**Background**

An integrator equips test laboratories where cameras, antennas and inertial sensors are shaken and tilted as they would be on a ship, car or aircraft. It needs a small six-axis Stewart platform that it can wheel in, level, connect to its own control cabinet and fit with each customer's fixture.

**Goals**

- Carry 50 kg, with the centre of gravity up to 80 mm off the middle of the top.
- Move ±50 mm in heave, ±60 mm in surge and sway, and ±15° in roll, pitch and yaw, one at a time, or half of all six at once.
- Reach 240 mm/s in heave, with the top level and central, and accelerate at 0.5 g.
- Hold its pose under the payload when the power fails, and restart without a reference move.
- Offer a flat top at least 400 mm across, with eight M6 threads on a 180 mm circle for fixtures.

**Constraints**

- Floor area at most 900 × 900 mm. No part of the bare machine higher than 850 mm in any working pose.
- At most 120 kg without the cabinet. It rolls to its place, then stands firm on an uneven floor.
- 220 V single phase, with 2.4 kW of motors. All leads to the cabinet must unplug.
- Dry indoor use, up to eight hours a day. Regular greasing must not need dismantling.
- 60 machines a year. The maker is a machine shop that builds motion equipment to order. Besides simple drill jigs, it can carry dedicated tooling for two part shapes at most, and its fitters work with hand tools, a bench press and a hoist.

## Design

**What one leg has to do**

The top and its joints will weigh about 8 kg, so with the payload six legs hold 58 kg. At a lean of 26° that is 58 × 9.81 / (6 × 0.90) = 105 N each at rest. The hard cases are at the edge of the workspace. I estimate 430 N in the worst leg with the payload off centre, and 750 N when the top is far out, tilted and accelerating at 0.5 g. Both are still to be tested, and a tall payload needs them worked again.

I put the lower joints on a 716 mm circle in three close pairs, and the upper ones on a 310 mm circle, paired the other way. A leg is then 550 mm long at mid pose. Heave of ±50 mm takes about ±45 mm of stroke. Half of all six motions at once takes more, about -69 to +73 mm by my estimate. I give each leg 150 mm, from -70 to +80, and 5 mm beyond each end before a rubber bumper is touched.

**Keeping the top low**

The highest point comes at half of all motions, when the rim of the 440 mm top stands about 765 mm over the floor. A straight cylinder with its motor under the screw would need 91 mm of motor, some 45 mm of shafts and coupling, and 14 mm of brake, where a belt box and its plate take 54 mm. That adds 96 mm to the leg and, over the same joint circles, 105 mm to the height: 870 mm, over the limit. So I fold the leg and stand the motor beside the barrel, 67.5 mm from the screw. In each lower pair the motors point away from each other.

**Screw, motor and brake**

A trapezoidal screw would hold the load by itself, but at 30% efficiency a 1.27 N m motor gives only about 480 N through a 5 mm lead. A ball screw at 85% gives 2000π × 0.85 × 1.27 / 5 = 1360 N, and 4060 N at the 3.8 N m peak. At 750 N it asks 0.70 N m. I want that within the continuous rating, since the platform may shake for hours, and a usual 200 W motor gives 0.64 N m, so I take 400 W. The rotor, screw and pulleys need torque of their own in acceleration. The peak rating leaves 3.1 N m for it, but whether the rms torque over hours stays under 1.27 N m must be worked out with the rotor's inertia. A 10 mm lead would halve the force to 680 N, too little. A 4 mm lead would give 200 mm/s along the leg, where heave at 240 mm/s needs 220. With 5 mm and 3000 rpm I have 250.

The belt runs 1:1 on two stock T5 pulleys of 24 teeth: 2 × 67.5 + 24 × 5 = 255 mm, a stock length. The motor slides 3 mm in slots to set the tension, and its four screws go into one steel plate that slides with it.

A ball screw runs back, so each leg needs a brake. On the motor, it would drop the leg if the belt broke. I put a flat 1 N m spring brake on the screw's own end, in the floor of the belt box. It holds 2π × 1 / 0.005 = 1257 N even before friction helps, against the 430 N. It must stay dry, yet it lies under a greased screw. A shaft seal, an O-ring and sealed bearings stand between them, and two drains in the box show a leak.

**Joints that also stop the rod from spinning**

Ball joints are simple, but one at either end of a leg would let the rod spin with the screw. I use universal joints at both ends. They hold the rod against the screw's torque, so it needs no key in the barrel, and it stays free to twist as the top moves. A twist of 15° shifts the length by 5 × 15 / 360 = 0.2 mm, which the controller corrects.

Twelve joints need 24 yokes, 1440 a year. I make them all alike, investment-cast in 42CrMo4 and then machined, which spends one of my two tools. The crosses are bought, with needle cups. At 4060 N each trunnion carries 2030 N, 16.8 mm out from the hub: 158 MPa in the 13 mm arm, modest for case-hardened steel. The upper joints bend about 44° off straight in the workspace by my estimate, and the forks meet from 70°.

**The cylinder**

The second tool is an extrusion die for the barrel, in 6063, with the bore, the screw cores and the switch slots in one section. Its length adds up from what is inside: 77 mm of piston, 150 of stroke, 10 of overrun, 6 of bumpers and 11 of spigots make 254 mm.

When the rod pushes, the thrust doesn't pass through the barrel. It goes from the rod through piston, ball nut and screw to a pair of 7001 angular contact bearings in the rear housing, then through motor plate and belt box to the lower joint. When the rod pulls, the housing bears up on the barrel's foot, and four M5 screws in that foot take the force back to the motor plate. The bearings' static rating has to be checked against 4060 N for the make we buy. The rod is a C45 tube, 24.9 mm outside and 17 inside, chromed. Its thinnest section, the thread relief, has 81 mm², so the peak makes 50 MPa.

Above its foot, the barrel only guides the rod sideways. A 7 kg leg leaning 30° puts 34 N across itself. Drawn out to 630 mm, it is a beam with 34 × 0.63 / 4 = 5.4 N m. Over the 84 mm between guide band and bush at full stroke it makes 64 N, or about 100 N at 0.5 g. A PTFE band and a bronze bush carry that easily: on the bush it is 100 / (25 × 16) = 0.25 MPa, where either takes several.

The housing, cap, motor plate and belt box are milled from 6061. They have no shape worth a mould at 360 a year.

**Base and top**

The base is a laser-cut S235 plate, 800 mm square and 12 mm thick, on four bought levelling casters. At rest a pair of legs puts about 330 N between two casters 680 mm apart. Taken as a beam 175 mm wide, the plate sags 0.4 mm; at 8 mm thick it would be 1.4 mm. A 20 mm plate would add 30 kg and break the mass limit. The 450 mm opening saves 15 kg.

The top is 10 mm of 6061. In steel it would add about 7 kg for the legs to throw about.

**Leads**

Each motor has a power and an encoder lead, hung in a slack loop to a plug on the base, so the motor can tilt while the plug lies still. Brake and limit switches have thin leads and plugs of their own. The encoders count turns without a battery; a stroke is 30 turns.

**Assembly and service**

1. The joints are built under the bench press.
2. Each cylinder is built on the bench from the rear housing up, then gets its motor, belt and box. All six are set to one length before the brakes go on.
3. The top hangs in a hoist, and the six cylinders are bolted under it.
4. The whole is lowered onto the base, and the feet are led into their pilots one by one. The top gives way to each foot, so the brakes stay shut and no power is needed. The screws are driven from below into nuts.

For greasing, a plug in the barrel comes out and a needle nozzle reaches a nipple on the piston, with the odd legs at +35 mm and the even ones at +13. To change a belt, the top is held by a hoist, the box comes off and the motor is unscrewed.

**Check against the brief**

- Payload 50 kg, 80 mm off centre: to be tested; by estimate 750 N against 1360 N rated.
- Travel: met, -69 to +73 mm in a range of -70 to +80, with the turns taken about the middle of the upper joints. The shortest leg is then √(177² + 60² + 444²) = 482 mm between its joints, against 550.5 at mid pose. The lower end has 1 mm to spare.
- Heave speed: met, 273 mm/s against 240, at the top of the travel, where it is slowest.
- 0.5 g: to be tested, once the torque with the motors' own inertia is worked out.
- Holding without power: met on the brake's rating, 1257 N against 430 N, as long as it stays dry. How far a moving leg runs on must be worked out from the brake's closing time.
- Restart without a reference move: met. A homing run is needed only when new, after work on a belt or motor, or after an encoder alarm or a limit switch that trips at the wrong count.
- Top: met, 440 mm, with the eight threads. The six 52 mm joint seats open through it.
- Floor area: met. With the top level, the outer belt boxes overhang the base by about 5 mm on two sides, a little more as the legs swing. Loose leads reach some 430 mm sideways from the middle, inside the 450 allowed.
- Height: met, 765 mm of 850.
- Mass: met, about 100 kg of 120.
- Rolling and standing: met; the casters have wheels and screw-down feet, and are rated at 250 kg each for about 150 kg in all.
- Supply and plugs: met, six 400 W motors on 220 V, and every lead unplugs.
- Eight hours a day: to be tested, after the life of screw, bearings and belt is worked out from their makers' ratings. Greasing: met.
- Dry indoor use: met; the outer steel is painted, plated, blackened or stainless.
- Tooling: met, one casting tool and one die. Fitting: met, with hand tools, bench press and hoist.

The weak spot, still open, is collision. The end switches guard each stroke, but some mixes of allowed strokes would bring forks or boxes together. Only the controller can prevent that, by working out the pose from the six lengths, also when a single leg is jogged. It sits in the integrator's own cabinet, so I have to ask whether it will do this; the answer isn't in yet. If it won't, the joints need hard stops.

design.py (build123d, millimetres) builds the pieces and their assembly, and ends with product, the parts list, where each made piece names the folder of its shop programs. Its other words: bodies: what moves as one, the first standing still; joins: how the copies of a body hold; joints: a tree, each at 0 in the pose drawn; loops: pins that close a linkage; couples: gears, screws, belts and cables; cables: drawn only; order: each copy with the way it comes from, and how far; show: about six seconds of the product at work; carries: the load of its use; yearly: how many are made in a year; spec: the ratings, loads, sizes and flows of such a product; drives: what moves each axis; tools: tool points with their payload; unit: two parts of one bought reducer or screw. Part 1 of 2:

FILE: design.py
"""Small six-axis Stewart platform: six folded servo cylinders between a square base and a round top."""
from functools import cache
from math import cos, pi, radians, sin, tan

from build123d import *


LEAD_IN = 0.5       # chamfer on bores, pilots and shaft ends
EDGE_BREAK = 0.3    # chamfer on the plates' other cut edges, and on the mouths of their holes
PILOT_PLAY = 0.05   # comes off each spigot
PRESS = 0.06        # goes on a pressed part of metal
SOFT_PRESS = 0.1    # ... on the seals' cases and the grommet
PITCH = {3: 0.5, 4: 0.7, 5: 0.8, 6: 1}
CLEAR = {3: 3.4, 5: 5.5, 6: 6.6}
M5_SINK_D, M5_SINK, M6_SINK_D, M6_SINK = 10, 5.5, 11, 6.5  # counterbores

# Base on four levelling casters, size 60F
BASE_SIDE, BASE_T, BASE_R, BASE_EDGE, OPENING_D = 800, 12, 50, 1, 450
CASTER_AT, CASTER_HOLES, CASTER_H = 340, 58, 82
SIDE_HOLE_AT = 385  # a hole at the middle of each side
EYE_THREAD = 20  # over each caster, for a lifting eye with a shank of 12 at most
CASTER_PLATE, CASTER_PLATE_T, CASTER_RACE_D, CASTER_RACE_H = 73, 4, 60, 7
CASTER_BODY_D, CASTER_BODY_W, CASTER_SKIRT_Z, CASTER_WAIST_Z = 80, 62, 26, 56
WHEEL_D, WHEEL_W, WHEEL_TRAIL, WHEEL_LIFT, AXLE_D = 50, 26, 41, 2, 8
FOOT_D, FOOT_H, FOOT_X, SPINDLE_D, THUMB_D, THUMB_Z, THUMB_T = 42, 14, 7, 24, 56, 48, 9
CASTER_HEADINGS = (20, 0, 0, 0)
EARTH_AT, EARTH_WASHER_T = (-130, 360), 0.7  # earth screw behind the rear left leg
BASE_Z = CASTER_H + BASE_T

# Top
TOP_D, TOP_T, TOP_Z = 440, 10, 700
PAYLOAD_CIRCLE, PAYLOAD_HOLES = 180, 8  # tapped M6

# Joint centres: three pairs below, three pairs above, 60 degrees apart
PAIRS = (-90, 30, 150)
LOWER_CIRCLE, LOWER_HALF_ANGLE = 716, 9
UPPER_CIRCLE, UPPER_HALF_ANGLE = 310, 20

# Flange yokes, all 24 alike: origin at the cross, pin along x, foot toward -z
YOKE_H, YOKE_FLANGE_D, YOKE_FLANGE_W, YOKE_FLANGE_T, LUG_R, LUG_BLEND = 50, 84, 70, 8, 11, 4
YOKE_BOLTS, YOKE_THREAD, YOKE_SCREW_L, SPOT_D, SPOT = (44, 56), 6, 16, 12, 0.5
PILOT_D, PILOT_H, PILOT_DEPTH, DISH_D, DISH_DEPTH = 52, 2, 2.5, 42, 3
EYE_D, NECK_W, ROOT_W, NECK_BLEND = 38, 27, 32, 10
FORK_GAP, FORK_W, FORK_ROUND, THROAT, THROAT_R = 48, 67, 2.5, 39, 10
BOSS_D, BOSS_SPAN, ROOT_BLEND, RIB_W, RIB_H = 29, 70, 2, 9, 0.8
BASE_SCREW_L, BASE_NUT_AF, BASE_NUT_H = 20, 10, 5.2  # the base yokes' screws come up through the plate into nuts

# Cross 20 x 68 with four needle cups and inside snap rings. The needles lie within the ears
TRUNNION_D, CROSS_SPAN, CROSS_ARM_D, CROSS_ARM, CROSS_HUB_D, CROSS_HUB_H = 11, 63, 13, 40, 22, 15
CUP_D, CUP_SPAN, CUP_L, CUP_GROOVE_D = 20, 68, 13.5, 18
CUP_SEAT_D = CUP_D - 0.03  # 20 P7
OVER_SHIFT, OVER_TILT, OVER_PIVOT = 8, 26, 28.5  # a yoke goes over its cross so far to one side, and tilted about that ear
SNAP_D, SNAP_T, SNAP_MOUTH = 23, 1.2, 16.8

# Transfer box and motor plate: the screw on the z axis, the motor toward +x
MOTOR_X, BOX_X, BOX_W, BOX_H, BOX_R, BOX_EDGE = 67.5, (-52, 106), 88, 42, 2, 1
BOX_WALL, BOX_FLOOR, POCKET_R, BOX_SINK = 9, 13, 12, 8
BOX_SCREWS = [(x, y) for x in (BOX_X[0] + 7, BOX_X[1] - 7) for y in (-36, 36)]
BOX_DOWELS, DOWEL_D, DOWEL_L, DOWEL_OUT, DOWEL_DEPTH = [(33, y) for y in (-39.5, 39.5)], 4, 16, 5, 8
DOWEL_SLOT_W, DOWEL_SLOT_L, DOWEL_SLOT_DEPTH = 4.05, 5, 6  # the first dowel locates the box; the second only clocks it, in a slot that points at the first
PLATE_T, PLATE_BORE, MOTOR_SLOT_W, TENSION = 12, 36, 50.1, 3
NUT_PLATE_W, NUT_PLATE_T, NUT_PLATE_R, NUT_PLATE_BORE = 62, 5, 6, 52  # takes the motor's screws and slides with it; the pulley's rim goes aside in its bore while the belt is put on
NUT_POCKET_W, NUT_POCKET_DEPTH = NUT_PLATE_W + 0.5, NUT_PLATE_T + 0.5
BOX_L, BOX_MID = BOX_X[1] - BOX_X[0], (BOX_X[0] + BOX_X[1]) / 2

# Servo motor, 60 mm flange: pilot 50, four holes on a 70 circle, shaft 14 x 30, key 5
MOTOR_W, MOTOR_FLANGE_T, MOTOR_BODY_L, MOTOR_L, MOTOR_RELIEF = 60, 8, 74, 91, 19.5
MOTOR_PILOT_D, MOTOR_PILOT_H, MOTOR_CIRCLE, MOTOR_SHAFT_D, MOTOR_SHAFT_L = 50, 3, 70, 14, 30
COVER_CORNER, COVER_SCREW_CIRCLE, COVER_SCREW_ANGLE, COVER_SCREW_SINK = 15, 53, 32, 3
SHIELD_SCREW_CIRCLE, SHIELD_SCREW_ANGLE, MOTOR_NOTCH_W, MOTOR_SEAM = 61, 57, 7, 0.5
ENCODER_EXIT, POWER_EXIT, POWER_EXIT_ANGLE = (35.5, -13, 66), (37, 0, 24), 45
MOTOR_HOLES = [(x, y) for x in (-MOTOR_CIRCLE / 8 ** 0.5, MOTOR_CIRCLE / 8 ** 0.5) for y in (-MOTOR_CIRCLE / 8 ** 0.5, MOTOR_CIRCLE / 8 ** 0.5)]

# Belt T5, 16 wide and 255 long, on two stock pulleys of 24 teeth
TEETH, BELT_PITCH, BELT_W, BELT_BACK, BELT_TOOTH = 24, 5, 16, 1, 1.2
PULLEY_D, PULLEY_W, FLANK_ANGLE, GAP_DEPTH, GAP_R = 37.4, 18, 25, 1.95, 1.1
HUB_D, HUB_L, RIM_D, RIM_T, GRUB_L = 28, 8, 42, 1, 5
MOTOR_KEY, SCREW_KEY = (5, 20, 2.3), (3, 14, 1.4)  # DIN 6885: width, length, depth in the hub

# Holding brake in the box's floor, on the screw's square end: its springs close it whenever the power is off
BRAKE_D, BRAKE_H, BRAKE_BORE, BRAKE_Z = 52, 14, 16, 8
BRAKE_DISC_D, BRAKE_DISC_T, BRAKE_DISC_Z, SQUARE_AF, SQUARE_L = 38, 3, 9, 8, 8
BRAKE_CIRCLE, BRAKE_NOTCH_D, BRAKE_FOOT, BRAKE_EXIT_Z = 46, 6.5, 7, 8.5
GROMMET_X, GROMMET_D, GROMMET_L, GROMMET_RIM_D, GROMMET_RIM_T = 54, 6, 6, 9, 1.5
SUMP_D, SUMP_Y, DRAIN_D, DRAIN_Y = 20, 30, 4, 37.5  # the brake's seat drains to whichever side is lower, where a leak is seen

# Rear housing
HOUSING_W, HOUSING_H, HOUSING_R = 54, 28, 4

# A matched pair of sealed 7001 bearings in it, back to back, held by a threaded ring and a locknut
HOUSING_SPIGOT, HOUSING_THROAT = 3, 24
THRUST_D, THRUST_OD, THRUST_B, THRUST_INNER_D, THRUST_Z = 12, 28, 8, 17, 2
RING_THREAD, RING_PITCH, RING_H, RING_NOSE, RING_BORE = 32, 1.5, 13, 6, 19
RING_NOSE_D, RING_CORE = THRUST_OD - PILOT_PLAY, RING_THREAD - RING_PITCH  # the nose centres the ring in the bearings' seat
SOCKET_THREAD_L, UNDERCUT_D, UNDERCUT_W = 6.5, 32.2, 4  # in housing and piston the ring's thread runs out into an undercut
SOCKET_L = SOCKET_THREAD_L + UNDERCUT_W
RING_PIN_D, RING_PIN_CIRCLE, RING_PIN_DEPTH = 2.5, 25, 3
LOCKNUT_D, LOCKNUT_H, LOCKNUT_AF = 21.5, 14, 19

# The screw's grease is kept from belt and brake by a shaft seal in that ring, and an O-ring round its nose in the undercut
SEAL_OD, SEAL_B, SEAL_SEAT, SEAL_WALL, SEAL_LIP_D = 22, 4, 7, 0.8, 15.5
COLLAR_D, COLLAR_L, COLLAR_LEAD_IN = 16, 13, 0.75  # plain and ground, for the lip
O_RING_BORE, O_RING_CORD, SEAL_SLOPE = 28, 2.5, 2  # lead-ins that pass a seal are 1 in 2

# Barrel and front cap
BARREL_W, BARREL_L, BARREL_R, TIE_SQUARE, TIE_DEPTH = 56, 254, 5, 42, 18
BARREL_BORE, REGISTER_D, REGISTER_L = 44, 45, 8.5
RAMP_ANGLE = 30  # from each register into the bore: it closes the guide band as the piston goes in
FLUTE_AT, FLUTE_W, FLUTE_DEPTH, PANEL_W = 13, 9, 0.8, 35
SLOT_X, SLOT_MOUTH, SLOT_W, SLOT_LIP, SLOT_DEPTH = 11, 5, 6.6, 1.5, 5
BREATHERS, PORT_D, PORT_SINK, PORT_SHANK = (18, BARREL_L - 18), 9.5, 2, 3.5
GREASE_PORT, GREASE_PORT_D, GREASE_THREAD, GREASE_PITCH = 138, 10.5, 8, 1
CAP_H, CAP_EDGE, CAP_SINK_D, CAP_BOSS_D = 15, 1, 9, 40
CAP_SPIGOT, BUSH_OD, BUSH_L, CAP_THROAT, BUSH_GROOVE_D, BUSH_GROOVE_W = 8, 29, 16, 26, 26, 2
WIPER_D, WIPER_H, WIPER_LIP, WIPER_BORE = 33, 5, 2, 24.4
BUMPER_D, BUMPER_BORE, BUMPER_T = 42, 26, 3
SWITCH_L, SWITCH_PAST = 25, 5  # limit switches in the inner slots; the magnet faces their middles so far past the stroke's ends
SADDLE_Z, SADDLE_W, SADDLE_H, SADDLE_TAP = 17, 8, 4, 6  # clips their leads to the rear housing

# Ball screw 16 x 5 with a cylindrical nut, and its tip guide
SCREW_D, SCREW_LEAD, SCREW_L, SEAT_D, TIP_D, TIP_L, CLIP_GROOVE_D, CLIP_T = 16, 5, 245, 10, 10, 14, 7, 0.9
NUT_D, NUT_L, NUT_KEYWAY, NUT_KEYWAY_DEPTH, OIL_HOLE_D, OIL_HOLE_Z = 30, 45, (5, 20), 3, 3, 9
GUIDE_D, GUIDE_L = 16.7, 10

# Piston: the nut is clamped in it by a threaded ring, and a set screw in the nut's keyway keeps the oil hole under the nipple
PISTON_D, PISTON_L, FINE, LOCK_L, ROD_LOCK_Z = 43, 77, 1.5, 8, 68
BAND_Z, BAND_W, BAND_GROOVE_W, BAND_GROOVE_D, BAND_PLAY, BAND_CUT = 4, 9.7, 10, 41, 0.05, 2
MAGNET_Z, MAGNET_D, MAGNET_BORE, MAGNET_T = 46, 42, 36, 4
NIPPLE_Z, NIPPLE_SEAT, KEYWAY_Z, PISTON_HOOK_Z = RING_H + OIL_HOLE_Z, 19, RING_H + NUT_L / 2, 61
HOOK_D, PISTON_HOOK_DEPTH = 4, 5  # holes for a hook spanner
VENT_D = 3  # from the piston's spanner hole into the gap between nut and rod: the rod's bore breathes into the barrel

# Rod and rod flange
ROD_D, ROD_L, ROD_PLAY, ROD_LEAD_IN, ROD_HOOK_DROP, ROD_HOOK_DEPTH = 25, 207, 0.1, 1, 5, 2.5
ROD_BORE, ROD_THREAD, ROD_THREAD_L, ROD_RELIEF, ROD_RELIEF_D = 17, 22, 16, 3, 19.8
FLANGE_D, FLANGE_T, JAM_AF, JAM_H, JAM_GAP = 86, 9, 27, 9, 1.5
STEM_THREAD, STEM_PITCH, STEM_L, STEM_RELIEF, STEM_RELIEF_D, STEM_TAP = 18, 1, 30, 3, 16.5, 23
STROKE, ROD_OUT, ROD_TWIST = 150, 70, 30  # the bumpers stand 5 beyond each end of the stroke

# Leads and plugs
LEAD_D, SWITCH_LEAD_D, PLUG_L, TAG_L, TAG_W = 6, 2.8, 24, 32, 12
BOOT_D, BOOT_TAIL_D, BOOT_L = 10.5, 8, 14
SWITCH_LEAD_BOW = 28  # slack for the leg's tilt, behind the box
POWER_PLUG, ENCODER_PLUG, SWITCH_PLUG, SMALL_PLUG = (11, 2), (15, 3), (9, 2), (9, 1)  # side, rows of contacts

# Heights along a leg, from its lower cross
PLATE_Z = YOKE_H + BOX_H
HOUSING_Z = PLATE_Z + PLATE_T
BARREL_Z = HOUSING_Z + HOUSING_H
CAP_Z = BARREL_Z + BARREL_L
BEARINGS_Z = HOUSING_Z + THRUST_Z
SHOULDER_Z = BEARINGS_Z + 2 * THRUST_B
PULLEY_Z = PLATE_Z - 1 - PULLEY_W
# ... and from its upper cross
FLANGE_Z = -YOKE_H - FLANGE_T
JAM_Z = FLANGE_Z - JAM_GAP - JAM_H
ROD_Z = JAM_Z - ROD_L
PISTON_Z = ROD_Z + ROD_THREAD_L - PISTON_L

UP = (Align.CENTER, Align.CENTER, Align.MIN)
CUT = Mode.SUBTRACT


# ---------------------------------------------------------------- features

def disc(d, z0, z1, mode=Mode.ADD):
    """A cylinder from z0 to z1 at each current location."""
    with Locations((0, 0, min(z0, z1))):
        Cylinder(d / 2, abs(z1 - z0), align=UP, mode=mode)


def bore(d, mouth, floor, lead_in=LEAD_IN):
    """A flat-bottomed bore with a lead-in at its mouth."""
    disc(d, mouth, floor, CUT)
    if lead_in:
        with Locations(Location((0, 0, mouth), (180 if floor < mouth else 0, 0, 0))):
            Cone(d / 2 + lead_in, d / 2, lead_in, align=UP, mode=CUT)


def through_hole(d, thickness, lead_in=EDGE_BREAK):
    """Through a plate that lies on z = 0, with both mouths chamfered."""
    bore(d, 0, thickness, lead_in)
    bore(d, thickness, 0, lead_in)


def spigot(d, root, tip, lead_in=LEAD_IN):
    """A round spigot with a lead-in at its tip."""
    with Locations(Location((0, 0, root), (180 if tip < root else 0, 0, 0))):
        Cylinder(d / 2, abs(tip - root) - lead_in, align=UP)
        with Locations((0, 0, abs(tip - root) - lead_in)):
            Cone(d / 2, d / 2 - lead_in, lead_in, align=UP)


def seal_land(d, length, lead_in):
    """A round that stands on z = 0, and enters its seal with that end."""
    Cone(d / 2 - lead_in, d / 2, SEAL_SLOPE * lead_in, align=UP)
    disc(d, SEAL_SLOPE * lead_in, length)


def ring_socket(mouth, seat_d, floor):
    """The thread for a ring, its undercut, and behind these the seat of what the ring clamps."""
    inward = 1 if floor > mouth else -1
    disc(RING_THREAD, mouth, mouth + inward * SOCKET_THREAD_L, CUT)
    disc(UNDERCUT_D, mouth + inward * SOCKET_THREAD_L, mouth + inward * SOCKET_L, CUT)
    bore(seat_d, mouth + inward * SOCKET_L, floor, min(LEAD_IN, (RING_CORE - seat_d) / 2))


def yoke_bolts():
    return GridLocations(*YOKE_BOLTS, 2, 2)


def tie_screws():
    return GridLocations(TIE_SQUARE, TIE_SQUARE, 2, 2)


def hexagon(across_flats, z0, z1):
    with BuildSketch(Plane.XY.offset(z0)) as section:
        RegularPolygon(across_flats / 2, 6, major_radius=False)
    extrude(section.sketch, z1 - z0)


# ---------------------------------------------------------------- layout

def heading(angle):
    return Vector(cos(radians(angle)), sin(radians(angle)), 0)


class Leg:
    """The frames of one leg. Its motor points away from its neighbour on the base."""

    def __init__(self, number, pair, side):
        up = Vector(0, 0, 1)
        self.n = number
        self.lower = heading(pair + side * LOWER_HALF_ANGLE) * LOWER_CIRCLE / 2 + up * (BASE_Z + YOKE_H)
        self.upper = heading(pair + side * (60 - UPPER_HALF_ANGLE)) * UPPER_CIRCLE / 2 + up * (TOP_Z - TOP_T - YOKE_H)
        self.length = (self.upper - self.lower).length
        self.along = (self.upper - self.lower).normalized()
        self.base_pin, self.top_pin = heading(pair), heading(pair + side * 60)
        self.box_pin = self.along.cross(self.base_pin).normalized() * side
        self.rod_pin = self.along.cross(self.top_pin).normalized()
        self.base_yoke = Plane(self.lower, self.base_pin, up).location
        self.lower_cross = Plane(self.lower, self.base_pin, self.base_pin.cross(self.box_pin)).location
        self.box = Plane(self.lower, self.box_pin, self.along).location
        self.box_yoke = self.box * Rot(180, 0, 0)
        self.barrel = self.box * Rot(0, 0, 0 if side > 0 else 180)
        self.motor = self.box * Pos(MOTOR_X, 0, HOUSING_Z)
        self.rod_yoke = Plane(self.upper, self.rod_pin, self.along).location
        self.upper_cross = Plane(self.upper, self.rod_pin, self.rod_pin.cross(self.top_pin)).location
        self.seat = Plane(self.upper, self.top_pin, up).location
        self.top_yoke = self.seat * Rot(180, 0, 0)
        self.yokes = [self.base_yoke, self.box_yoke, self.rod_yoke, self.top_yoke]

    def outward(self, yoke):
        """1 if the yoke's +y is the side away from the platform's middle, else -1."""
        return 1 if Vector(way(yoke, y=1)).dot(self.base_pin) > -0.01 else -1


LEGS = [Leg(2 * k + j + 1, pair, side) for k, pair in enumerate(PAIRS) for j, side in enumerate((1, -1))]
CASTERS = [(x * CASTER_AT, y * CASTER_AT) for y in (-1, 1) for x in (-1, 1)]
CASTER_BOLTS = [(x + u * CASTER_HOLES / 2, y + v * CASTER_HOLES / 2) for x, y in CASTERS for u in (-1, 1) for v in (-1, 1)]
SIDE_HOLES = [tuple(heading(90 * k) * SIDE_HOLE_AT)[:2] for k in range(4)]
BOLT_SPOTS = [(u * YOKE_BOLTS[0] / 2, v * YOKE_BOLTS[1] / 2) for u in (-1, 1) for v in (-1, 1)]
TIE_SPOTS = [(u * TIE_SQUARE / 2, v * TIE_SQUARE / 2) for u in (-1, 1) for v in (-1, 1)]
COVER_SPOTS = [tuple(heading(COVER_SCREW_ANGLE + 90 * k) * COVER_SCREW_CIRCLE / 2)[:2] for k in range(4)]
SHIELD_SPOTS = [tuple(heading(SHIELD_SCREW_ANGLE + 90 * k) * SHIELD_SCREW_CIRCLE / 2)[:2] for k in range(4)]
MOTOR_SCREW_SEATS = [(*spot, MOTOR_L - COVER_SCREW_SINK) for spot in COVER_SPOTS] + [(*spot, MOTOR_BODY_L) for spot in SHIELD_SPOTS]
BRAKE_SPOTS = [tuple(heading(60 + 120 * k) * BRAKE_CIRCLE / 2)[:2] for k in range(3)]
SUMPS, DRAINS = [(0, -SUMP_Y), (0, SUMP_Y)], [(0, -DRAIN_Y), (0, DRAIN_Y)]
PAYLOAD_SPOTS = [tuple(heading(360 * k / PAYLOAD_HOLES) * PAYLOAD_CIRCLE / 2)[:2] for k in range(PAYLOAD_HOLES)]


def point(frame, x=0, y=0, z=0):
    return tuple((frame * Pos(x, y, z)).position)


def way(frame, x=0, y=0, z=0):
    return tuple((frame * Pos(x, y, z)).position - frame.position)


BASE_PILOTS = [point(leg.base_yoke)[:2] for leg in LEGS]
BASE_BOLTS = [point(leg.base_yoke, *spot)[:2] for leg in LEGS for spot in BOLT_SPOTS]
TOP_SEATS = [point(leg.seat)[:2] for leg in LEGS]
TOP_BOLTS = [point(leg.seat, *spot)[:2] for leg in LEGS for spot in BOLT_SPOTS]


# ---------------------------------------------------------------- base and top

def make_base_plate():
    with BuildPart() as plate:
        with BuildSketch():
            RectangleRounded(BASE_SIDE, BASE_SIDE, BASE_R)
            Circle(OPENING_D / 2, mode=CUT)
        extrude(amount=BASE_T)
        chamfer(plate.edges().filter_by(Plane.XY), BASE_EDGE)
        with Locations(*CASTERS):
            through_hole(EYE_THREAD, BASE_T)
        with Locations(*BASE_PILOTS):
            bore(PILOT_D, BASE_T, BASE_T - PILOT_DEPTH)
        with Locations(*BASE_BOLTS):
            bore(CLEAR[YOKE_THREAD], BASE_T, 0, EDGE_BREAK)
            bore(M6_SINK_D, 0, M6_SINK, EDGE_BREAK)
        with Locations(*CASTER_BOLTS, *SIDE_HOLES, EARTH_AT):
            through_hole(6, BASE_T)
    return plate.part


def make_top_plate():
    with BuildPart() as plate:
        disc(TOP_D, 0, TOP_T)
        chamfer(plate.edges().filter_by(GeomType.CIRCLE), LEAD_IN)
        with Locations(*TOP_SEATS):
            through_hole(PILOT_D, TOP_T, LEAD_IN)
        with Locations(*TOP_BOLTS):
            through_hole(YOKE_THREAD, TOP_T)
        with Locations(*PAYLOAD_SPOTS):
            through_hole(6, TOP_T)
    return plate.part


# ---------------------------------------------------------------- universal joints

def fork(depth):
    """Two ears on a bridge that ends depth under the cross."""
    with BuildPart() as ears:
        with BuildSketch(Plane.YZ) as side:
            Circle(EYE_D / 2)
            Polygon((-NECK_W / 2, 0), (-ROOT_W / 2, -depth), (ROOT_W / 2, -depth), (NECK_W / 2, 0), align=None)
            fillet([v for v in side.vertices() if -EYE_D / 2 < v.Y < -1], NECK_BLEND)
        extrude(amount=FORK_W / 2, both=True)
        flanks = [e for e in ears.edges() if abs(e.center().X) > FORK_W / 2 - 0.01 and e.center().Z > 0.01 - depth]
        fillet(flanks, FORK_ROUND)
        with Locations(Plane.YZ):
            spigot(BOSS_D, 0, BOSS_SPAN / 2)
            spigot(BOSS_D, 0, -BOSS_SPAN / 2)
        with BuildSketch(Plane.XZ):
            with Locations((0, -THROAT)):
                RectangleRounded(FORK_GAP, 2 * THROAT, THROAT_R, align=(Align.CENTER, Align.MIN))
        extrude(amount=EYE_D, both=True, mode=CUT)
    return ears.part


def yoke_flange():
    """Round under the ears, flat between them, with a lug at each bolt."""
    with BuildSketch() as flange:
        Circle(YOKE_FLANGE_D / 2)
        Rectangle(YOKE_FLANGE_D + 2, YOKE_FLANGE_W, mode=Mode.INTERSECT)
        with yoke_bolts():
            Circle(LUG_R)
        fillet(flange.vertices(), LUG_BLEND)
    return flange.sketch


def flange_yoke_body():
    with BuildPart() as yoke:
        with BuildSketch(Plane.XY.offset(-YOKE_H)):
            add(yoke_flange())
        extrude(amount=YOKE_FLANGE_T)
        add(fork(YOKE_H - 1))
        deck = yoke.faces().filter_by(Plane.XY).filter_by_position(Axis.Z, YOKE_FLANGE_T - YOKE_H - 0.1, YOKE_FLANGE_T - YOKE_H + 0.1)[0]
        fillet(deck.inner_wires()[0].edges(), ROOT_BLEND)
        with BuildSketch(), PolarLocations(FORK_W / 2, 2):  # a rib down each ear
            Trapezoid(RIB_W, RIB_H, 30, rotation=-90, align=(Align.CENTER, Align.MIN))
        extrude(amount=YOKE_FLANGE_T - YOKE_H)
    return yoke.part


def make_flange_yoke():
    foot = -YOKE_H - PILOT_H
    with BuildPart() as yoke:
        add(flange_yoke_body())
        spigot(PILOT_D - PILOT_PLAY, -YOKE_H, foot)
        bore(DISH_D, foot, foot + DISH_DEPTH)
        with Locations(Plane.YZ):  # the cup seats, in line
            bore(CUP_SEAT_D, BOSS_SPAN / 2, 0)
            bore(CUP_SEAT_D, -BOSS_SPAN / 2, 0)
        with yoke_bolts():
            disc(CLEAR[YOKE_THREAD], -YOKE_H, -THROAT, CUT)
            disc(SPOT_D, YOKE_FLANGE_T - YOKE_H - SPOT, -THROAT, CUT)
    return yoke.part


def make_cross():
    with BuildPart() as cross:
        disc(CROSS_HUB_D, -CROSS_HUB_H / 2, CROSS_HUB_H / 2)
        with PolarLocations(0, 4), Locations(Plane.YZ):
            disc(CROSS_ARM_D, 0, CROSS_ARM / 2)
            spigot(TRUNNION_D, 0, CROSS_SPAN / 2, 1)
    return cross.part


def make_needle_cup():
    """Along z, placed from the middle of its cross."""
    with BuildPart() as cup:
        disc(CUP_D, FORK_GAP / 2, CUP_SPAN / 2)
        disc(CUP_GROOVE_D, FORK_GAP / 2 - SNAP_T, FORK_GAP / 2)
        spigot(CUP_D, FORK_GAP / 2 - SNAP_T, CUP_SPAN / 2 - CUP_L)
        disc(TRUNNION_D + 0.04, 0, CROSS_SPAN / 2 + 0.02, CUT)
    return cup.part


def make_snap_ring():
    with BuildPart() as ring:
        with BuildSketch():
            Circle(SNAP_D / 2)
            Circle(CUP_GROOVE_D / 2, mode=CUT)
            Rectangle(SNAP_D, SNAP_MOUTH, align=(Align.MAX, Align.CENTER), mode=CUT)
        extrude(amount=SNAP_T)
    return ring.part


def make_ring(outside, inside, width):
    """Bearing rings and washers."""
    with BuildPart() as ring:
        disc(outside, 0, width)
        disc(inside, 0, width, CUT)
    return ring.part


# ---------------------------------------------------------------- transfer box

def make_belt_box():
    with BuildPart() as box:
        with BuildSketch(), Locations((BOX_MID, 0)):
            RectangleRounded(BOX_L, BOX_W, BOX_R)
        extrude(amount=BOX_H)
        chamfer(box.edges().filter_by(Plane.XY), BOX_EDGE)
        with BuildSketch(Plane.XY.offset(BOX_FLOOR)), Locations((BOX_MID, 0)):
            RectangleRounded(BOX_L - 2 * BOX_WALL, BOX_W - 2 * BOX_WALL, POCKET_R)
        extrude(amount=BOX_H, mode=CUT)
        bore(PILOT_D, 0, PILOT_DEPTH)
        with yoke_bolts():
            disc(YOKE_THREAD, 0, BOX_FLOOR, CUT)
        bore(BRAKE_D, BOX_FLOOR, BRAKE_Z)
        with Locations(*SUMPS):
            disc(SUMP_D, BRAKE_Z, BOX_H, CUT)
        with Locations(*DRAINS):
            disc(DRAIN_D, 0, BRAKE_Z, CUT)
        with Locations(*BRAKE_SPOTS):
            disc(3, 0, BRAKE_Z, CUT)
        with Locations((GROMMET_X, 0)):
            bore(GROMMET_D, 0, BOX_FLOOR)
        with Locations(*BOX_SCREWS):
            disc(CLEAR[5], 0, BOX_H, CUT)
            disc(M5_SINK_D, 0, BOX_SINK, CUT)
        with Locations(BOX_DOWELS[0]):
            disc(DOWEL_D, BOX_H - DOWEL_DEPTH, BOX_H, CUT)
        with BuildSketch(Plane.XY.offset(BOX_H)), Locations(BOX_DOWELS[1]):
            SlotOverall(DOWEL_SLOT_L, DOWEL_SLOT_W, rotation=90)
        extrude(amount=-DOWEL_SLOT_DEPTH, mode=CUT)
    return box.part


def make_motor_plate():
    with BuildPart() as plate:
        with BuildSketch():
            with Locations((BOX_MID, 0)):
                RectangleRounded(BOX_L, BOX_W, BOX_R)
            with Locations((MOTOR_X, 0)):  # the motor slides to tension the belt
                SlotCenterToCenter(TENSION, MOTOR_SLOT_W, mode=CUT)
                with Locations(*MOTOR_HOLES):
                    SlotCenterToCenter(TENSION, CLEAR[5], mode=CUT)
        extrude(amount=PLATE_T)
        with BuildSketch(), Locations((MOTOR_X, 0)):
            RectangleRounded(NUT_POCKET_W + TENSION, NUT_POCKET_W, NUT_PLATE_R)
        extrude(amount=NUT_POCKET_DEPTH, mode=CUT)
        lower, *_, upper = plate.edges().filter_by(Plane.XY).group_by(Axis.Z)
        chamfer(lower + upper, EDGE_BREAK)
        through_hole(PLATE_BORE, PLATE_T, LEAD_IN)
        with tie_screws():
            bore(CLEAR[5], PLATE_T, 0, EDGE_BREAK)
            bore(M5_SINK_D, 0, M5_SINK, EDGE_BREAK)
        with Locations(*BOX_SCREWS):
            through_hole(5, PLATE_T)
        with Locations(*BOX_DOWELS):
            through_hole(DOWEL_D, PLATE_T)
    return plate.part


def make_nut_plate():
    with BuildPart() as plate:
        with BuildSketch():
            RectangleRounded(NUT_PLATE_W, NUT_PLATE_W, NUT_PLATE_R)
            Circle(NUT_PLATE_BORE / 2, mode=CUT)
        extrude(amount=NUT_PLATE_T)
        with Locations(*MOTOR_HOLES):
            disc(5, 0, NUT_PLATE_T, CUT)
    return plate.part


def pulley():
    """Toothed wheel, T5 gaps."""
    flank, centre = radians(FLANK_ANGLE), PULLEY_D / 2 - GAP_DEPTH + GAP_R
    x, y = centre - GAP_R * sin(flank), GAP_R * cos(flank)
    wide = y + (PULLEY_D / 2 - x) * tan(flank)
    with BuildPart() as wheel:
        with BuildSketch():
            Circle(PULLEY_D / 2)
            with PolarLocations(0, TEETH):
                Polygon((x, -y), (PULLEY_D / 2, -wide), (PULLEY_D / 2, wide), (x, y), align=None, mode=CUT)
            with PolarLocations(centre, TEETH):
                Circle(GAP_R, mode=CUT)
        extrude(amount=PULLEY_W)
    return wheel.part


def pulley_bore(shaft_d, key, z0, z1, grub_z):
    """Bore, keyway toward +x, and a set screw hole onto the key."""
    bore(shaft_d, z0, z1)
    bore(shaft_d, z1, z0)
    with Locations((0, 0, z0)):
        Box(shaft_d / 2 + key[2], key[0], z1 - z0, align=(Align.MIN, Align.CENTER, Align.MIN), mode=CUT)
    with Locations(Plane.YZ), Locations((0, grub_z)):
        disc(4, 0, PULLEY_D, CUT)


SCREW_GRUB_Z, MOTOR_GRUB_Z = PULLEY_W / 2, PULLEY_W + RIM_T + HUB_L / 2


def make_screw_pulley():
    with BuildPart() as wheel:
        add(pulley())
        pulley_bore(SEAT_D, SCREW_KEY, 0, PULLEY_W, SCREW_GRUB_Z)
    return wheel.part


def make_motor_pulley():
    with BuildPart() as wheel:
        add(pulley())
        disc(RIM_D, -RIM_T, 0)
        disc(RIM_D, PULLEY_W, PULLEY_W + RIM_T)
        spigot(HUB_D, PULLEY_W + RIM_T, PULLEY_W + RIM_T + HUB_L)
        pulley_bore(MOTOR_SHAFT_D, MOTOR_KEY, -RIM_T, PULLEY_W + RIM_T + HUB_L, MOTOR_GRUB_Z)
    return wheel.part


def make_brake():
    """Coil, springs, armature and end plate are drawn as one"""
    with BuildPart() as brake:
        spigot(BRAKE_D - PILOT_PLAY, BRAKE_H, 0)
        disc(BRAKE_BORE, 0, BRAKE_H, CUT)
        disc(BRAKE_DISC_D + 0.2, BRAKE_DISC_Z - 0.05, BRAKE_DISC_Z + BRAKE_DISC_T + 0.05, CUT)
        with Locations(*BRAKE_SPOTS):
            disc(CLEAR[3], 0, BRAKE_FOOT, CUT)
            disc(BRAKE_NOTCH_D, BRAKE_FOOT, BRAKE_H, CUT)
    return brake.part


def make_brake_disc():
    with BuildPart() as lining:
        with BuildSketch():
            Circle(BRAKE_DISC_D / 2)
            Rectangle(SQUARE_AF, SQUARE_AF, mode=CUT)
        extrude(amount=BRAKE_DISC_T)
    return lining.part


def make_grommet():
    with BuildPart() as grommet:
        spigot(GROMMET_D + SOFT_PRESS, 0, GROMMET_L)
        disc(GROMMET_RIM_D, -GROMMET_RIM_T, 0)
        disc(SWITCH_LEAD_D, -GROMMET_RIM_T, GROMMET_L, CUT)
    return grommet.part


def make_belt():
    """Toothed all round; the teeth are drawn along the two free runs only"""
    inner = PULLEY_D / 2
    with BuildPart() as belt:
        with BuildSketch():
            with Locations((MOTOR_X / 2, 0)):
                SlotCenterToCenter(MOTOR_X, PULLEY_D + 2 * BELT_BACK)
                SlotCenterToCenter(MOTOR_X, PULLEY_D, mode=CUT)
                with PolarLocations(0, 2), Locations((0, -inner)), GridLocations(BELT_PITCH, 0, 10, 1):
                    Trapezoid(2.65, BELT_TOOTH, 70, align=(Align.CENTER, Align.MIN))
        extrude(amount=BELT_W)
    return belt.part


def make_key(key):
    """Along z from its middle, thickness along +x."""
    with BuildPart() as bar:
        with BuildSketch(Plane.YZ):
            SlotOverall(key[1], key[0], rotation=90)
        extrude(amount=key[0])
    return bar.part


def key_floor(shaft_d, key):
    return shaft_d / 2 + key[2] - 0.2 - key[0]


MOTOR_KEY_Z = -MOTOR_SHAFT_L / 2
SCREW_KEY_Z = PULLEY_Z + PULLEY_W / 2 - SHOULDER_Z


# ---------------------------------------------------------------- motor

def make_motor():
    half = MOTOR_W / 2
    with BuildPart() as motor:
        with BuildSketch() as flange:
            Rectangle(MOTOR_W, MOTOR_W)
            chamfer(flange.vertices(), 2)
        extrude(amount=MOTOR_FLANGE_T)
        with BuildSketch(Plane.XY.offset(MOTOR_FLANGE_T)):
            Rectangle(MOTOR_W, MOTOR_W)
            with GridLocations(2 * MOTOR_RELIEF + half, 2 * MOTOR_RELIEF + half, 2, 2):
                RectangleRounded(half, half, 5, mode=CUT)
        extrude(amount=MOTOR_BODY_L - MOTOR_FLANGE_T)
        with BuildSketch(Plane.XY.offset(MOTOR_FLANGE_T)):  # seam between flange and stator
            Rectangle(MOTOR_W, MOTOR_W)
            Rectangle(MOTOR_W - 2 * MOTOR_SEAM, MOTOR_W - 2 * MOTOR_SEAM, mode=CUT)
        extrude(amount=MOTOR_SEAM, mode=CUT)
        with BuildSketch(Plane.XY.offset(MOTOR_BODY_L)) as cover:
            Rectangle(MOTOR_W - 1, MOTOR_W - 1)
            chamfer(cover.vertices(), COVER_CORNER)
        extrude(amount=MOTOR_L - MOTOR_BODY_L)
        chamfer(motor.edges().group_by(Axis.Z)[-1], 1.5)
        disc(half, MOTOR_L - 0.5, MOTOR_L, CUT)
        spigot(MOTOR_PILOT_D, 0, -MOTOR_PILOT_H)
        with Locations((ENCODER_EXIT[0] - 1, *ENCODER_EXIT[1:])):
            Box(12, 12, 20, align=UP)
        with Locations(Location(POWER_EXIT, (0, -POWER_EXIT_ANGLE, 0))):
            Box(12, 18, 20, align=UP)
        with Locations((half, 0, POWER_EXIT[2] + 4)):
            Box(12, 19, 22, align=UP)
        with Locations(*MOTOR_HOLES):
            disc(CLEAR[5], 0, MOTOR_FLANGE_T, CUT)
        with Locations(*MOTOR_SCREW_SEATS):
            disc(MOTOR_NOTCH_W, 0, MOTOR_L - MOTOR_BODY_L, CUT)
            disc(3, -10, 0, CUT)
        with BuildSketch(Plane.XY.offset(MOTOR_L)), PolarLocations(COVER_SCREW_CIRCLE / 2, 4, COVER_SCREW_ANGLE):  # the cover's screws lie in open notches
            Rectangle(COVER_CORNER, MOTOR_NOTCH_W, align=(Align.MIN, Align.CENTER))
        extrude(amount=-COVER_SCREW_SINK, mode=CUT)
        disc(MOTOR_SHAFT_D + 0.06, -MOTOR_PILOT_H, MOTOR_BODY_L - 20, CUT)
    return motor.part


def make_motor_shaft():
    with BuildPart() as shaft:
        spigot(MOTOR_SHAFT_D, MOTOR_BODY_L - 20.05, -MOTOR_SHAFT_L)
        with Locations((key_floor(MOTOR_SHAFT_D, MOTOR_KEY), 0, MOTOR_KEY_Z)):
            add(make_key(MOTOR_KEY), mode=CUT)
    return shaft.part


# ---------------------------------------------------------------- cylinder

def make_rear_housing():
    top = HOUSING_H + HOUSING_SPIGOT
    with BuildPart() as housing:
        with BuildSketch():
            RectangleRounded(HOUSING_W, HOUSING_W, HOUSING_R)
        extrude(amount=HOUSING_H)
        spigot(PLATE_BORE - PILOT_PLAY, 0, -HOUSING_SPIGOT)
        spigot(REGISTER_D - PILOT_PLAY, HOUSING_H, top)
        disc(HOUSING_THROAT, -HOUSING_SPIGOT, top, CUT)
        ring_socket(top, THRUST_OD, THRUST_Z)
        with tie_screws():
            disc(CLEAR[5], 0, HOUSING_H, CUT)
        with Locations(Plane.XZ), Locations((0, SADDLE_Z)):
            disc(3, -HOUSING_W / 2, SADDLE_TAP - HOUSING_W / 2, CUT)
    return housing.part


def make_bearing_ring():
    """The same ring, without a seal, clamps the ball nut."""
    with BuildPart() as ring:
        seal_land(RING_NOSE_D, RING_NOSE, LEAD_IN)
        spigot(RING_THREAD, RING_H, RING_NOSE, ROD_LEAD_IN)
        disc(RING_BORE, 0, RING_H, CUT)
        bore(SEAL_OD, 0, SEAL_SEAT)  # H8, for a shaft seal 16 x 22 x 4
        with PolarLocations(RING_PIN_CIRCLE / 2, 2):  # for a pin spanner
            disc(RING_PIN_D, RING_H - RING_PIN_DEPTH, RING_H, CUT)
    return ring.part


def make_shaft_seal():
    """Its lip points up, toward the grease. The garter spring and the steel insert aren't drawn"""
    case, heel, lip, tip = (SEAL_OD + SOFT_PRESS) / 2, COLLAR_D / 2 + 0.5, SEAL_LIP_D / 2, SEAL_B - 0.5
    with BuildPart() as seal:
        with BuildSketch(Plane.XZ):
            Polygon((heel, 0), (case, 0), (case, SEAL_B), (case - SEAL_WALL, SEAL_B), (case - SEAL_WALL, SEAL_WALL),
                    (heel + SEAL_WALL, SEAL_WALL), (heel + SEAL_WALL, tip), (heel, tip), (lip, tip - SEAL_WALL), align=None)
        revolve()
    return seal.part


def make_o_ring():
    with BuildPart() as ring:
        Torus((O_RING_BORE + O_RING_CORD) / 2, O_RING_CORD / 2)
    return ring.part


def barrel_section(bore_d=BARREL_BORE):
    """Grease port toward -y, switch slots toward +y."""
    half = BARREL_W / 2
    with BuildSketch() as section:
        RectangleRounded(BARREL_W, BARREL_W, BARREL_R)
        with Locations((-FLUTE_AT, -half), (FLUTE_AT, -half)):
            Trapezoid(FLUTE_W, FLUTE_DEPTH, 45, align=(Align.CENTER, Align.MIN), mode=CUT)
        with PolarLocations(0, 2, 90), Locations((0, -half)):  # one wide sunk panel in each flank
            Trapezoid(PANEL_W, FLUTE_DEPTH, 45, align=(Align.CENTER, Align.MIN), mode=CUT)
        with Locations((-SLOT_X, half), (SLOT_X, half)):
            Rectangle(SLOT_MOUTH, 2 * SLOT_DEPTH, mode=CUT)
            with Locations((0, -SLOT_LIP)):
                RectangleRounded(SLOT_W, SLOT_DEPTH - SLOT_LIP, 0.5, align=(Align.CENTER, Align.MAX), mode=CUT)
        Circle(bore_d / 2, mode=CUT)
        with tie_screws():
            Circle((5 - PITCH[5]) / 2, mode=CUT)
    return section.sketch


def make_barrel():
    with BuildPart() as barrel:
        extrude(barrel_section(), BARREL_L)
        bore(REGISTER_D, 0, REGISTER_L)
        bore(REGISTER_D, BARREL_L, BARREL_L - REGISTER_L)
        with Locations((0, 0, REGISTER_L), Location((0, 0, BARREL_L - REGISTER_L), (180, 0, 0))):
            Cone(REGISTER_D / 2, BARREL_BORE / 2, (REGISTER_D - BARREL_BORE) / 2 / tan(radians(RAMP_ANGLE)), align=UP, mode=CUT)
        with tie_screws():
            disc(5, 0, TIE_DEPTH, CUT)
            disc(5, BARREL_L - TIE_DEPTH, BARREL_L, CUT)
        with Locations(Plane.XZ), Locations(*[(0, z) for z in BREATHERS]):
            disc(5, 0, BARREL_W / 2, CUT)
            disc(PORT_D, BARREL_W / 2 - PORT_SINK, BARREL_W / 2, CUT)
        with Locations(Plane.XZ), Locations((0, GREASE_PORT)):
            disc(GREASE_THREAD, 0, BARREL_W / 2, CUT)
            disc(GREASE_PORT_D, BARREL_W / 2 - PORT_SINK, BARREL_W / 2, CUT)
    return barrel.part


def make_front_cap():
    with BuildPart() as cap:
        with BuildSketch():
            RectangleRounded(BARREL_W, BARREL_W, BARREL_R)
        extrude(amount=CAP_H)
        chamfer(cap.edges().group_by(Axis.Z)[-1], CAP_EDGE)
        spigot(REGISTER_D - PILOT_PLAY, 0, -CAP_SPIGOT)
        spigot(CAP_BOSS_D, CAP_H, CAP_H + WIPER_LIP)  # guards the wiper's lip
        disc(CAP_THROAT, -CAP_SPIGOT, CAP_H, CUT)
        bore(BUSH_OD, -CAP_SPIGOT, BUSH_L - CAP_SPIGOT)
        bore(WIPER_D, CAP_H + WIPER_LIP, CAP_H - WIPER_H)
        with tie_screws():
            disc(CLEAR[5], 0, CAP_H, CUT)
            disc(CAP_SINK_D, CAP_H - M5_SINK, CAP_H, CUT)
    return cap.part


def make_rod_bush():
    with BuildPart() as bush:
        spigot(BUSH_OD + PRESS, 0, BUSH_L)
        bore(ROD_D, BUSH_L, 0)
        disc(BUSH_GROOVE_D, (BUSH_L - BUSH_GROOVE_W) / 2, (BUSH_L + BUSH_GROOVE_W) / 2, CUT)  # holds grease
    return bush.part


def make_wiper():
    with BuildPart() as wiper:
        disc(WIPER_D + SOFT_PRESS, 0, WIPER_H)
        with Locations((0, 0, WIPER_H)):
            Cone(WIPER_D / 2 - 1, ROD_D / 2 + 0.7, WIPER_LIP, align=UP)
        disc(ROD_D + 0.5, 0, WIPER_H, CUT)
        with Locations((0, 0, WIPER_H)):
            Cone(ROD_D / 2 + 0.25, WIPER_BORE / 2, WIPER_LIP, align=UP, mode=CUT)
    return wiper.part


def make_bumper():
    with BuildPart() as bumper:
        with BuildSketch():
            Circle(BUMPER_D / 2)
            Circle(BUMPER_BORE / 2, mode=CUT)
        extrude(amount=BUMPER_T)
    return bumper.part


def make_ball_screw():
    """From the shoulder that stands on the bearings: journal 12, M12 x 1, seat 10, and a square for the brake, which also holds it against the locknut's spanner."""
    seat, square = PULLEY_Z + PULLEY_W - SHOULDER_Z, PULLEY_Z - SHOULDER_Z
    with BuildPart() as screw:
        spigot(SCREW_D, SCREW_L, COLLAR_L, ROD_LEAD_IN)  # without its ball track
        seal_land(COLLAR_D, COLLAR_L, COLLAR_LEAD_IN)
        disc(THRUST_D, seat, 0)
        spigot(SEAT_D, seat, square - SQUARE_L, 1.5)
        with BuildSketch(Plane.XY.offset(square)):
            Circle(SEAT_D)
            Rectangle(SQUARE_AF - PILOT_PLAY, SQUARE_AF - PILOT_PLAY, mode=CUT)
        extrude(amount=-SQUARE_L, mode=CUT)
        disc(TIP_D, SCREW_L, SCREW_L + GUIDE_L)
        disc(CLIP_GROOVE_D, SCREW_L + GUIDE_L, SCREW_L + TIP_L)
        spigot(TIP_D, SCREW_L + GUIDE_L + CLIP_T + 0.05, SCREW_L + TIP_L)
        with Locations((key_floor(SEAT_D, SCREW_KEY), 0, SCREW_KEY_Z)):
            add(make_key(SCREW_KEY), mode=CUT)
    return screw.part


def make_ball_nut():
    """Oil hole toward -y, keyway toward +y."""
    with BuildPart() as nut:
        spigot(NUT_D - 0.02, 0, NUT_L)
        disc(SCREW_D + 0.06, 0, NUT_L, CUT)
        with Locations(Plane.XZ), Locations((0, OIL_HOLE_Z)):
            disc(OIL_HOLE_D, 0, NUT_D / 2, CUT)
        with Locations(Location((0, NUT_D / 2 - NUT_KEYWAY_DEPTH, NUT_L / 2), (0, 0, 90))):
            add(make_key(NUT_KEYWAY), mode=CUT)
    return nut.part


def make_locknut():
    with BuildPart() as nut:
        disc(THRUST_INNER_D - 0.5, -1, 0)
        disc(LOCKNUT_D, -LOCKNUT_H / 2, -1)
        hexagon(LOCKNUT_AF, -LOCKNUT_H, -LOCKNUT_H / 2)
        disc(THRUST_D, -LOCKNUT_H, 0, CUT)
    return nut.part


def make_piston():
    """Both its ends meet the bumpers with their whole face. Nipple toward -y, set screws toward +y."""
    with BuildPart() as piston:
        disc(PISTON_D, 0, PISTON_L)
        chamfer(piston.edges().filter_by(GeomType.CIRCLE), LEAD_IN)
        for z, width, d in ((BAND_Z, BAND_GROOVE_W, BAND_GROOVE_D), (MAGNET_Z, MAGNET_T, MAGNET_BORE)):
            disc(PISTON_D, z, z + width, CUT)
            disc(d, z, z + width)
        disc(ROD_THREAD, 0, PISTON_L, CUT)
        ring_socket(0, NUT_D, RING_H + NUT_L)
        with Locations(Plane.XZ):
            with Locations((0, NIPPLE_Z)):
                disc(5, 0, PISTON_D / 2, CUT)
                disc(PORT_D, NIPPLE_SEAT, PISTON_D / 2, CUT)
            with Locations((0, KEYWAY_Z), (0, ROD_LOCK_Z)):
                disc(5, -PISTON_D / 2, 0, CUT)
            with Locations((0, PISTON_HOOK_Z)):
                disc(HOOK_D, PISTON_D / 2 - PISTON_HOOK_DEPTH, PISTON_D / 2, CUT)
                disc(VENT_D, 0, PISTON_D / 2, CUT)
    return piston.part


def make_split_ring(outside, inside, width, cut):
    """The piston's guide band, whose cut lets the air past, and its magnet."""
    with BuildPart() as ring:
        with BuildSketch():
            Circle(outside / 2)
            Circle(inside / 2, mode=CUT)
            Rectangle(outside, cut, align=(Align.MIN, Align.CENTER), mode=CUT)
        extrude(amount=width)
    return ring.part


def make_tip_guide():
    with BuildPart() as guide:
        disc(GUIDE_D, 0, GUIDE_L)
        chamfer(guide.edges().filter_by(GeomType.CIRCLE), LEAD_IN)
        disc(TIP_D, 0, GUIDE_L, CUT)
    return guide.part

def make_rod():
    with BuildPart() as rod:
        spigot(ROD_D - ROD_PLAY, ROD_THREAD_L, ROD_L, ROD_LEAD_IN)
        disc(ROD_RELIEF_D, ROD_THREAD_L - ROD_RELIEF, ROD_THREAD_L)
        spigot(ROD_THREAD, ROD_THREAD_L - ROD_RELIEF, 0, ROD_LEAD_IN)
        bore(ROD_BORE, 0, ROD_L)
        disc(STEM_THREAD, ROD_L - STEM_TAP, ROD_L, CUT)
        with Locations(Plane.XZ), Locations((0, ROD_L - ROD_HOOK_DROP)):
            disc(HOOK_D, ROD_D / 2 - ROD_HOOK_DEPTH, ROD_D / 2, CUT)
    return rod.part


def make_rod_flange():
    with BuildPart() as flange:
        disc(FLANGE_D, 0, FLANGE_T)
        chamfer(flange.edges().filter_by(GeomType.CIRCLE), LEAD_IN)
        disc(STEM_RELIEF_D, -STEM_RELIEF, 0)
        spigot(STEM_THREAD, -STEM_RELIEF, -STEM_L, ROD_LEAD_IN)
        bore(PILOT_D, FLANGE_T, FLANGE_T - PILOT_DEPTH)
        with yoke_bolts():
            disc(YOKE_THREAD, 0, FLANGE_T, CUT)
    return flange.part


def make_port_fitting(funnel, passage=0):
    """Breather or flush grease nipple, M5; the nipple's ball valve isn't drawn"""
    with BuildPart() as fitting:
        spigot(PORT_D - 0.5, 0, PORT_SINK, 0.3)
        disc(5, -PORT_SHANK, 0)
        with Locations((0, 0, 0.5)):
            Cone(funnel / 4, funnel / 2, PORT_SINK - 0.5, align=UP, mode=CUT)
        if passage:
            disc(passage, -PORT_SHANK, PORT_SINK, CUT)
    return fitting.part


def make_port_plug():
    """It comes out for a needle nozzle, which reaches the piston's nipple with the odd legs at +35 and the even ones at +13."""
    with BuildPart() as plug:
        spigot(GREASE_PORT_D - 0.5, 0, PORT_SINK, 0.3)
        disc(GREASE_THREAD, -PORT_SHANK, 0)
        with BuildSketch(Plane.XY.offset(PORT_SINK)):
            RegularPolygon(2, 6, major_radius=False)
        extrude(amount=-3.5, mode=CUT)
    return plug.part


def make_limit_switch():
    """It drops in through the slot's mouth. Its back, y = 0, lies on the slot's floor."""
    with BuildPart() as switch:
        with BuildSketch():
            RectangleRounded(SLOT_MOUTH - 0.2, SLOT_DEPTH - 0.3, 0.6, align=(Align.CENTER, Align.MIN))
        extrude(amount=SWITCH_L)
    return switch.part


def make_lead_saddle():
    """It lies on z = 0 and holds two leads that run along y."""
    with BuildPart() as saddle:
        Box(2 * SLOT_X + SADDLE_W, SADDLE_W, SADDLE_H, align=UP)
        disc(CLEAR[3], 0, SADDLE_H, CUT)
        with GridLocations(2 * SLOT_X, 0, 2, 1):
            Box(SWITCH_LEAD_D, SADDLE_W, SWITCH_LEAD_D, align=UP, mode=CUT)
    return saddle.part


# ---------------------------------------------------------------- casters, plugs, fasteners

AXLE_Z = WHEEL_LIFT + WHEEL_D / 2
CASTER_BODY_TOP = CASTER_H - CASTER_PLATE_T - CASTER_RACE_H


def make_caster_plate():
    with BuildPart() as plate:
        with BuildSketch(Plane.XY.offset(CASTER_H - CASTER_PLATE_T)):
            RectangleRounded(CASTER_PLATE, CASTER_PLATE, 6)
            with GridLocations(CASTER_HOLES, CASTER_HOLES, 2, 2):
                Circle(CLEAR[6] / 2, mode=CUT)
        extrude(amount=CASTER_PLATE_T)
        disc(CASTER_RACE_D, CASTER_BODY_TOP, CASTER_H - CASTER_PLATE_T)
    return plate.part


def make_caster_body():
    nose = -WHEEL_TRAIL - 11
    with BuildPart() as body:
        disc(CASTER_BODY_D, CASTER_SKIRT_Z, CASTER_WAIST_Z - 8)
        fillet(body.edges().group_by(Axis.Z)[0], 3)
        with Locations((0, 0, CASTER_WAIST_Z - 8)):
            Cone(CASTER_BODY_D / 2, CASTER_RACE_D / 2 + 2, CASTER_BODY_TOP - CASTER_WAIST_Z + 8, align=UP)
        with BuildSketch(Plane.XZ) as cheek:
            Polygon((nose, AXLE_Z - 11), (nose + 18, AXLE_Z - 11), (nose + 30, CASTER_SKIRT_Z + 1), (0, CASTER_SKIRT_Z + 1), (0, CASTER_WAIST_Z), (nose + 8, CASTER_WAIST_Z), (nose, AXLE_Z + 8), align=None)
            fillet([v for v in cheek.vertices() if v.X < nose + 20], 8)
        extrude(amount=CASTER_BODY_W / 2, both=True)
        with Locations(Plane.XZ), Locations((-WHEEL_TRAIL, AXLE_Z)):
            disc(WHEEL_D + 4, -WHEEL_W / 2 - 1, WHEEL_W / 2 + 1, CUT)
            disc(AXLE_D, -CASTER_BODY_W / 2, CASTER_BODY_W / 2, CUT)
        with BuildSketch(Plane.XZ), Locations((0, THUMB_Z + THUMB_T / 2)):  # window for the thumb wheel
            RectangleRounded(42, THUMB_T + 12, 4)
        extrude(amount=CASTER_BODY_D, both=True, mode=CUT)
        with Locations((FOOT_X, 0)):
            disc(THUMB_D + 2, THUMB_Z - 1, THUMB_Z + THUMB_T + 1, CUT)
            disc(SPINDLE_D, 0, THUMB_Z, CUT)
    return body.part


def make_caster_wheel():
    with BuildPart() as wheel:
        disc(WHEEL_D, -WHEEL_W / 2, WHEEL_W / 2)
        fillet(wheel.edges().filter_by(GeomType.CIRCLE), 4)
        disc(AXLE_D, -CASTER_BODY_W / 2, CASTER_BODY_W / 2)
    return wheel.part


def make_caster_foot():
    with BuildPart() as foot:
        spigot(FOOT_D, 0, FOOT_H, 3)
        disc(SPINDLE_D, FOOT_H, THUMB_Z)
        with BuildSketch(Plane.XY.offset(THUMB_Z)):
            Circle(THUMB_D / 2)
            with PolarLocations(THUMB_D / 2 + 1, 12):
                Circle(4, mode=CUT)
        extrude(amount=THUMB_T)
    return foot.part


def make_plug(side, rows):
    """Keyed free plug with a latch, along +x from the face where its lead goes in; it lies on z = 0."""
    with BuildPart() as plug:
        Box(PLUG_L, side, side, align=(Align.MIN, Align.CENTER, Align.MIN))
        with Locations((PLUG_L / 2, 0, side)):
            Box(PLUG_L / 2, 4, 2.5, align=(Align.MIN, Align.CENTER, Align.MIN))
        with Locations(Plane.YZ.offset(PLUG_L)), Locations((0, side / 2)), GridLocations(4.2, 4.2, rows, rows):
            Box(3.2, 3.2, PLUG_L / 2, mode=CUT)
    return plug.part


def make_plug_boot():
    """Grips the lead's jacket behind a plug; along z from the plug's back."""
    with BuildPart() as boot:
        Cone(BOOT_D / 2, BOOT_TAIL_D / 2, BOOT_L / 2, align=UP)
        disc(BOOT_TAIL_D, BOOT_L / 2, BOOT_L)
        disc(LEAD_D, 0, BOOT_L, CUT)
    return boot.part


def make_cable_tag():
    """A label wrapped round the lead, which runs along x; its flag points toward +y."""
    with BuildPart() as tag:
        Box(TAG_W, TAG_L, 1, align=(Align.CENTER, Align.MIN, Align.CENTER))
        with Locations(Plane.YZ):
            disc(LEAD_D + 1.5, -TAG_W / 2, TAG_W / 2)
            disc(LEAD_D, -TAG_W / 2, TAG_W / 2, CUT)
    return tag.part


def make_earth_lug():
    with BuildPart() as lug:
        disc(12, 0, 1)
        with Locations((5, 0, 0)):
            Box(7, 5, 1, align=(Align.MIN, Align.CENTER, Align.MIN))
            with Locations((5, 0, 0)):
                Box(10, 5, 5, align=(Align.MIN, Align.CENTER, Align.MIN))
        disc(6.4, 0, 1, CUT)
    return lug.part


@cache
def make_cap_screw(d, length):
    head, key = {3: (5.5, 2.5), 5: (8.5, 4), 6: (10, 5)}[d]
    with BuildPart() as screw:
        spigot(head, 0, d, d / 10)
        disc(d, -length, 0)
        with BuildSketch(Plane.XY.offset(d)):
            RegularPolygon(key / 2, 6, major_radius=False)
        extrude(amount=-0.55 * d, mode=CUT)
    return screw.part


def make_hex_bolt(d, length):
    with BuildPart() as bolt:
        hexagon(10, 0, 4)
        disc(d, -length, 0)
    return bolt.part


def make_pan_screw(d, length):
    with BuildPart() as screw:
        spigot(5.6, 0, 2.4, 1)
        disc(d, -length, 0)
        with Locations((0, 0, 2.4)), PolarLocations(0, 2, 0, 180):
            Box(3, 0.7, 2.6, mode=CUT)
    return screw.part


def make_pin(d, z0, z1):
    """Dowels and set screws."""
    with BuildPart() as pin:
        disc(d, z0, z1)
        chamfer(pin.edges().filter_by(GeomType.CIRCLE), 0.4)
    return pin.part


def make_nut(d, across_flats, height):
    with BuildPart() as nut:
        hexagon(across_flats, 0, height)
        disc(d, 0, height, CUT)
    return nut.part


def make_e_clip():
    with BuildPart() as clip:
        with BuildSketch():
            Circle(7)
            Circle(CLIP_GROOVE_D / 2, mode=CUT)
            Rectangle(14, 5.8, align=(Align.MIN, Align.CENTER), mode=CUT)
        extrude(amount=CLIP_T)
    return clip.part


# ---------------------------------------------------------------- cable routes

# Each motor lead hangs in a slack loop and lies on the base: x, y and height over the base, up to its plug's boot.
# The loop is long enough for its motor's tilt at any mix of strokes, with the plug lying still.
ENCODER_ROUTES = [
    [(203, -356, 85), (204, -334, 24), (218, -290, 11), (232, -250)],
    [(-192, -280, 70), (-200, -225, 12), (-212, -135, 6), (-256, -86)],
    [(186, 382, 74), (175, 376, 32), (160, 356, 13), (128, 324)],
    [(387, 2, 56), (368, 10, 20), (346, 12, 10), (314, 0)],
    [(-390, -16, 92), (-387, -6, 29), (-358, 4, 10), (-322, 2)],
    [(-132, 337, 74), (-107, 317, 26), (-108, 294, 12), (-118, 264)],
]
POWER_ROUTES = [
    [(190, -332, 70), (194, -288, 18), (208, -235, 8), (224, -190)],
    [(-216, -340, 69), (-219, -298, 20), (-222, -248, 8), (-230, -195)],
    [(184, 340, 66), (171, 328, 29), (148, 295, 10), (116, 262)],
    [(366, 22, 65), (348, 54, 18), (310, 58, 3.5), (284, 32, 6), (272, 0)],
    [(-382, -12, 62), (-372, -28, 18), (-334, -41, 6), (-292, -37)],
    [(-176, 312, 58), (-194, 258, 10), (-207, 175)],
]
# The rear legs' extensions cross the opening and lie coiled at the right: leg, then the route from its coupling.
ENCODER_EXTENSIONS = {
    3: [(36, 178, 3.5), (6, 66, 3.5), (13, -32, 16), (70, -95, 12), (242, -117, 16), (345, -135, 22), (373, -196, 16), (335, -235, 16), (283, -216, 12), (268, -165, 20), (292, -112, 28), (340, -92, 16), (368, -72)],
    6: [(-138, 150, 4), (-84, 65, 12), (-2, 16, 22), (76, -40, 22), (255, -48, 14), (340, -46, 22), (412, -100, 22), (426, -152, 18), (398, -180, 24), (368, -150, 30), (385, -112, 32), (345, -70, 26), (310, -62)],
}
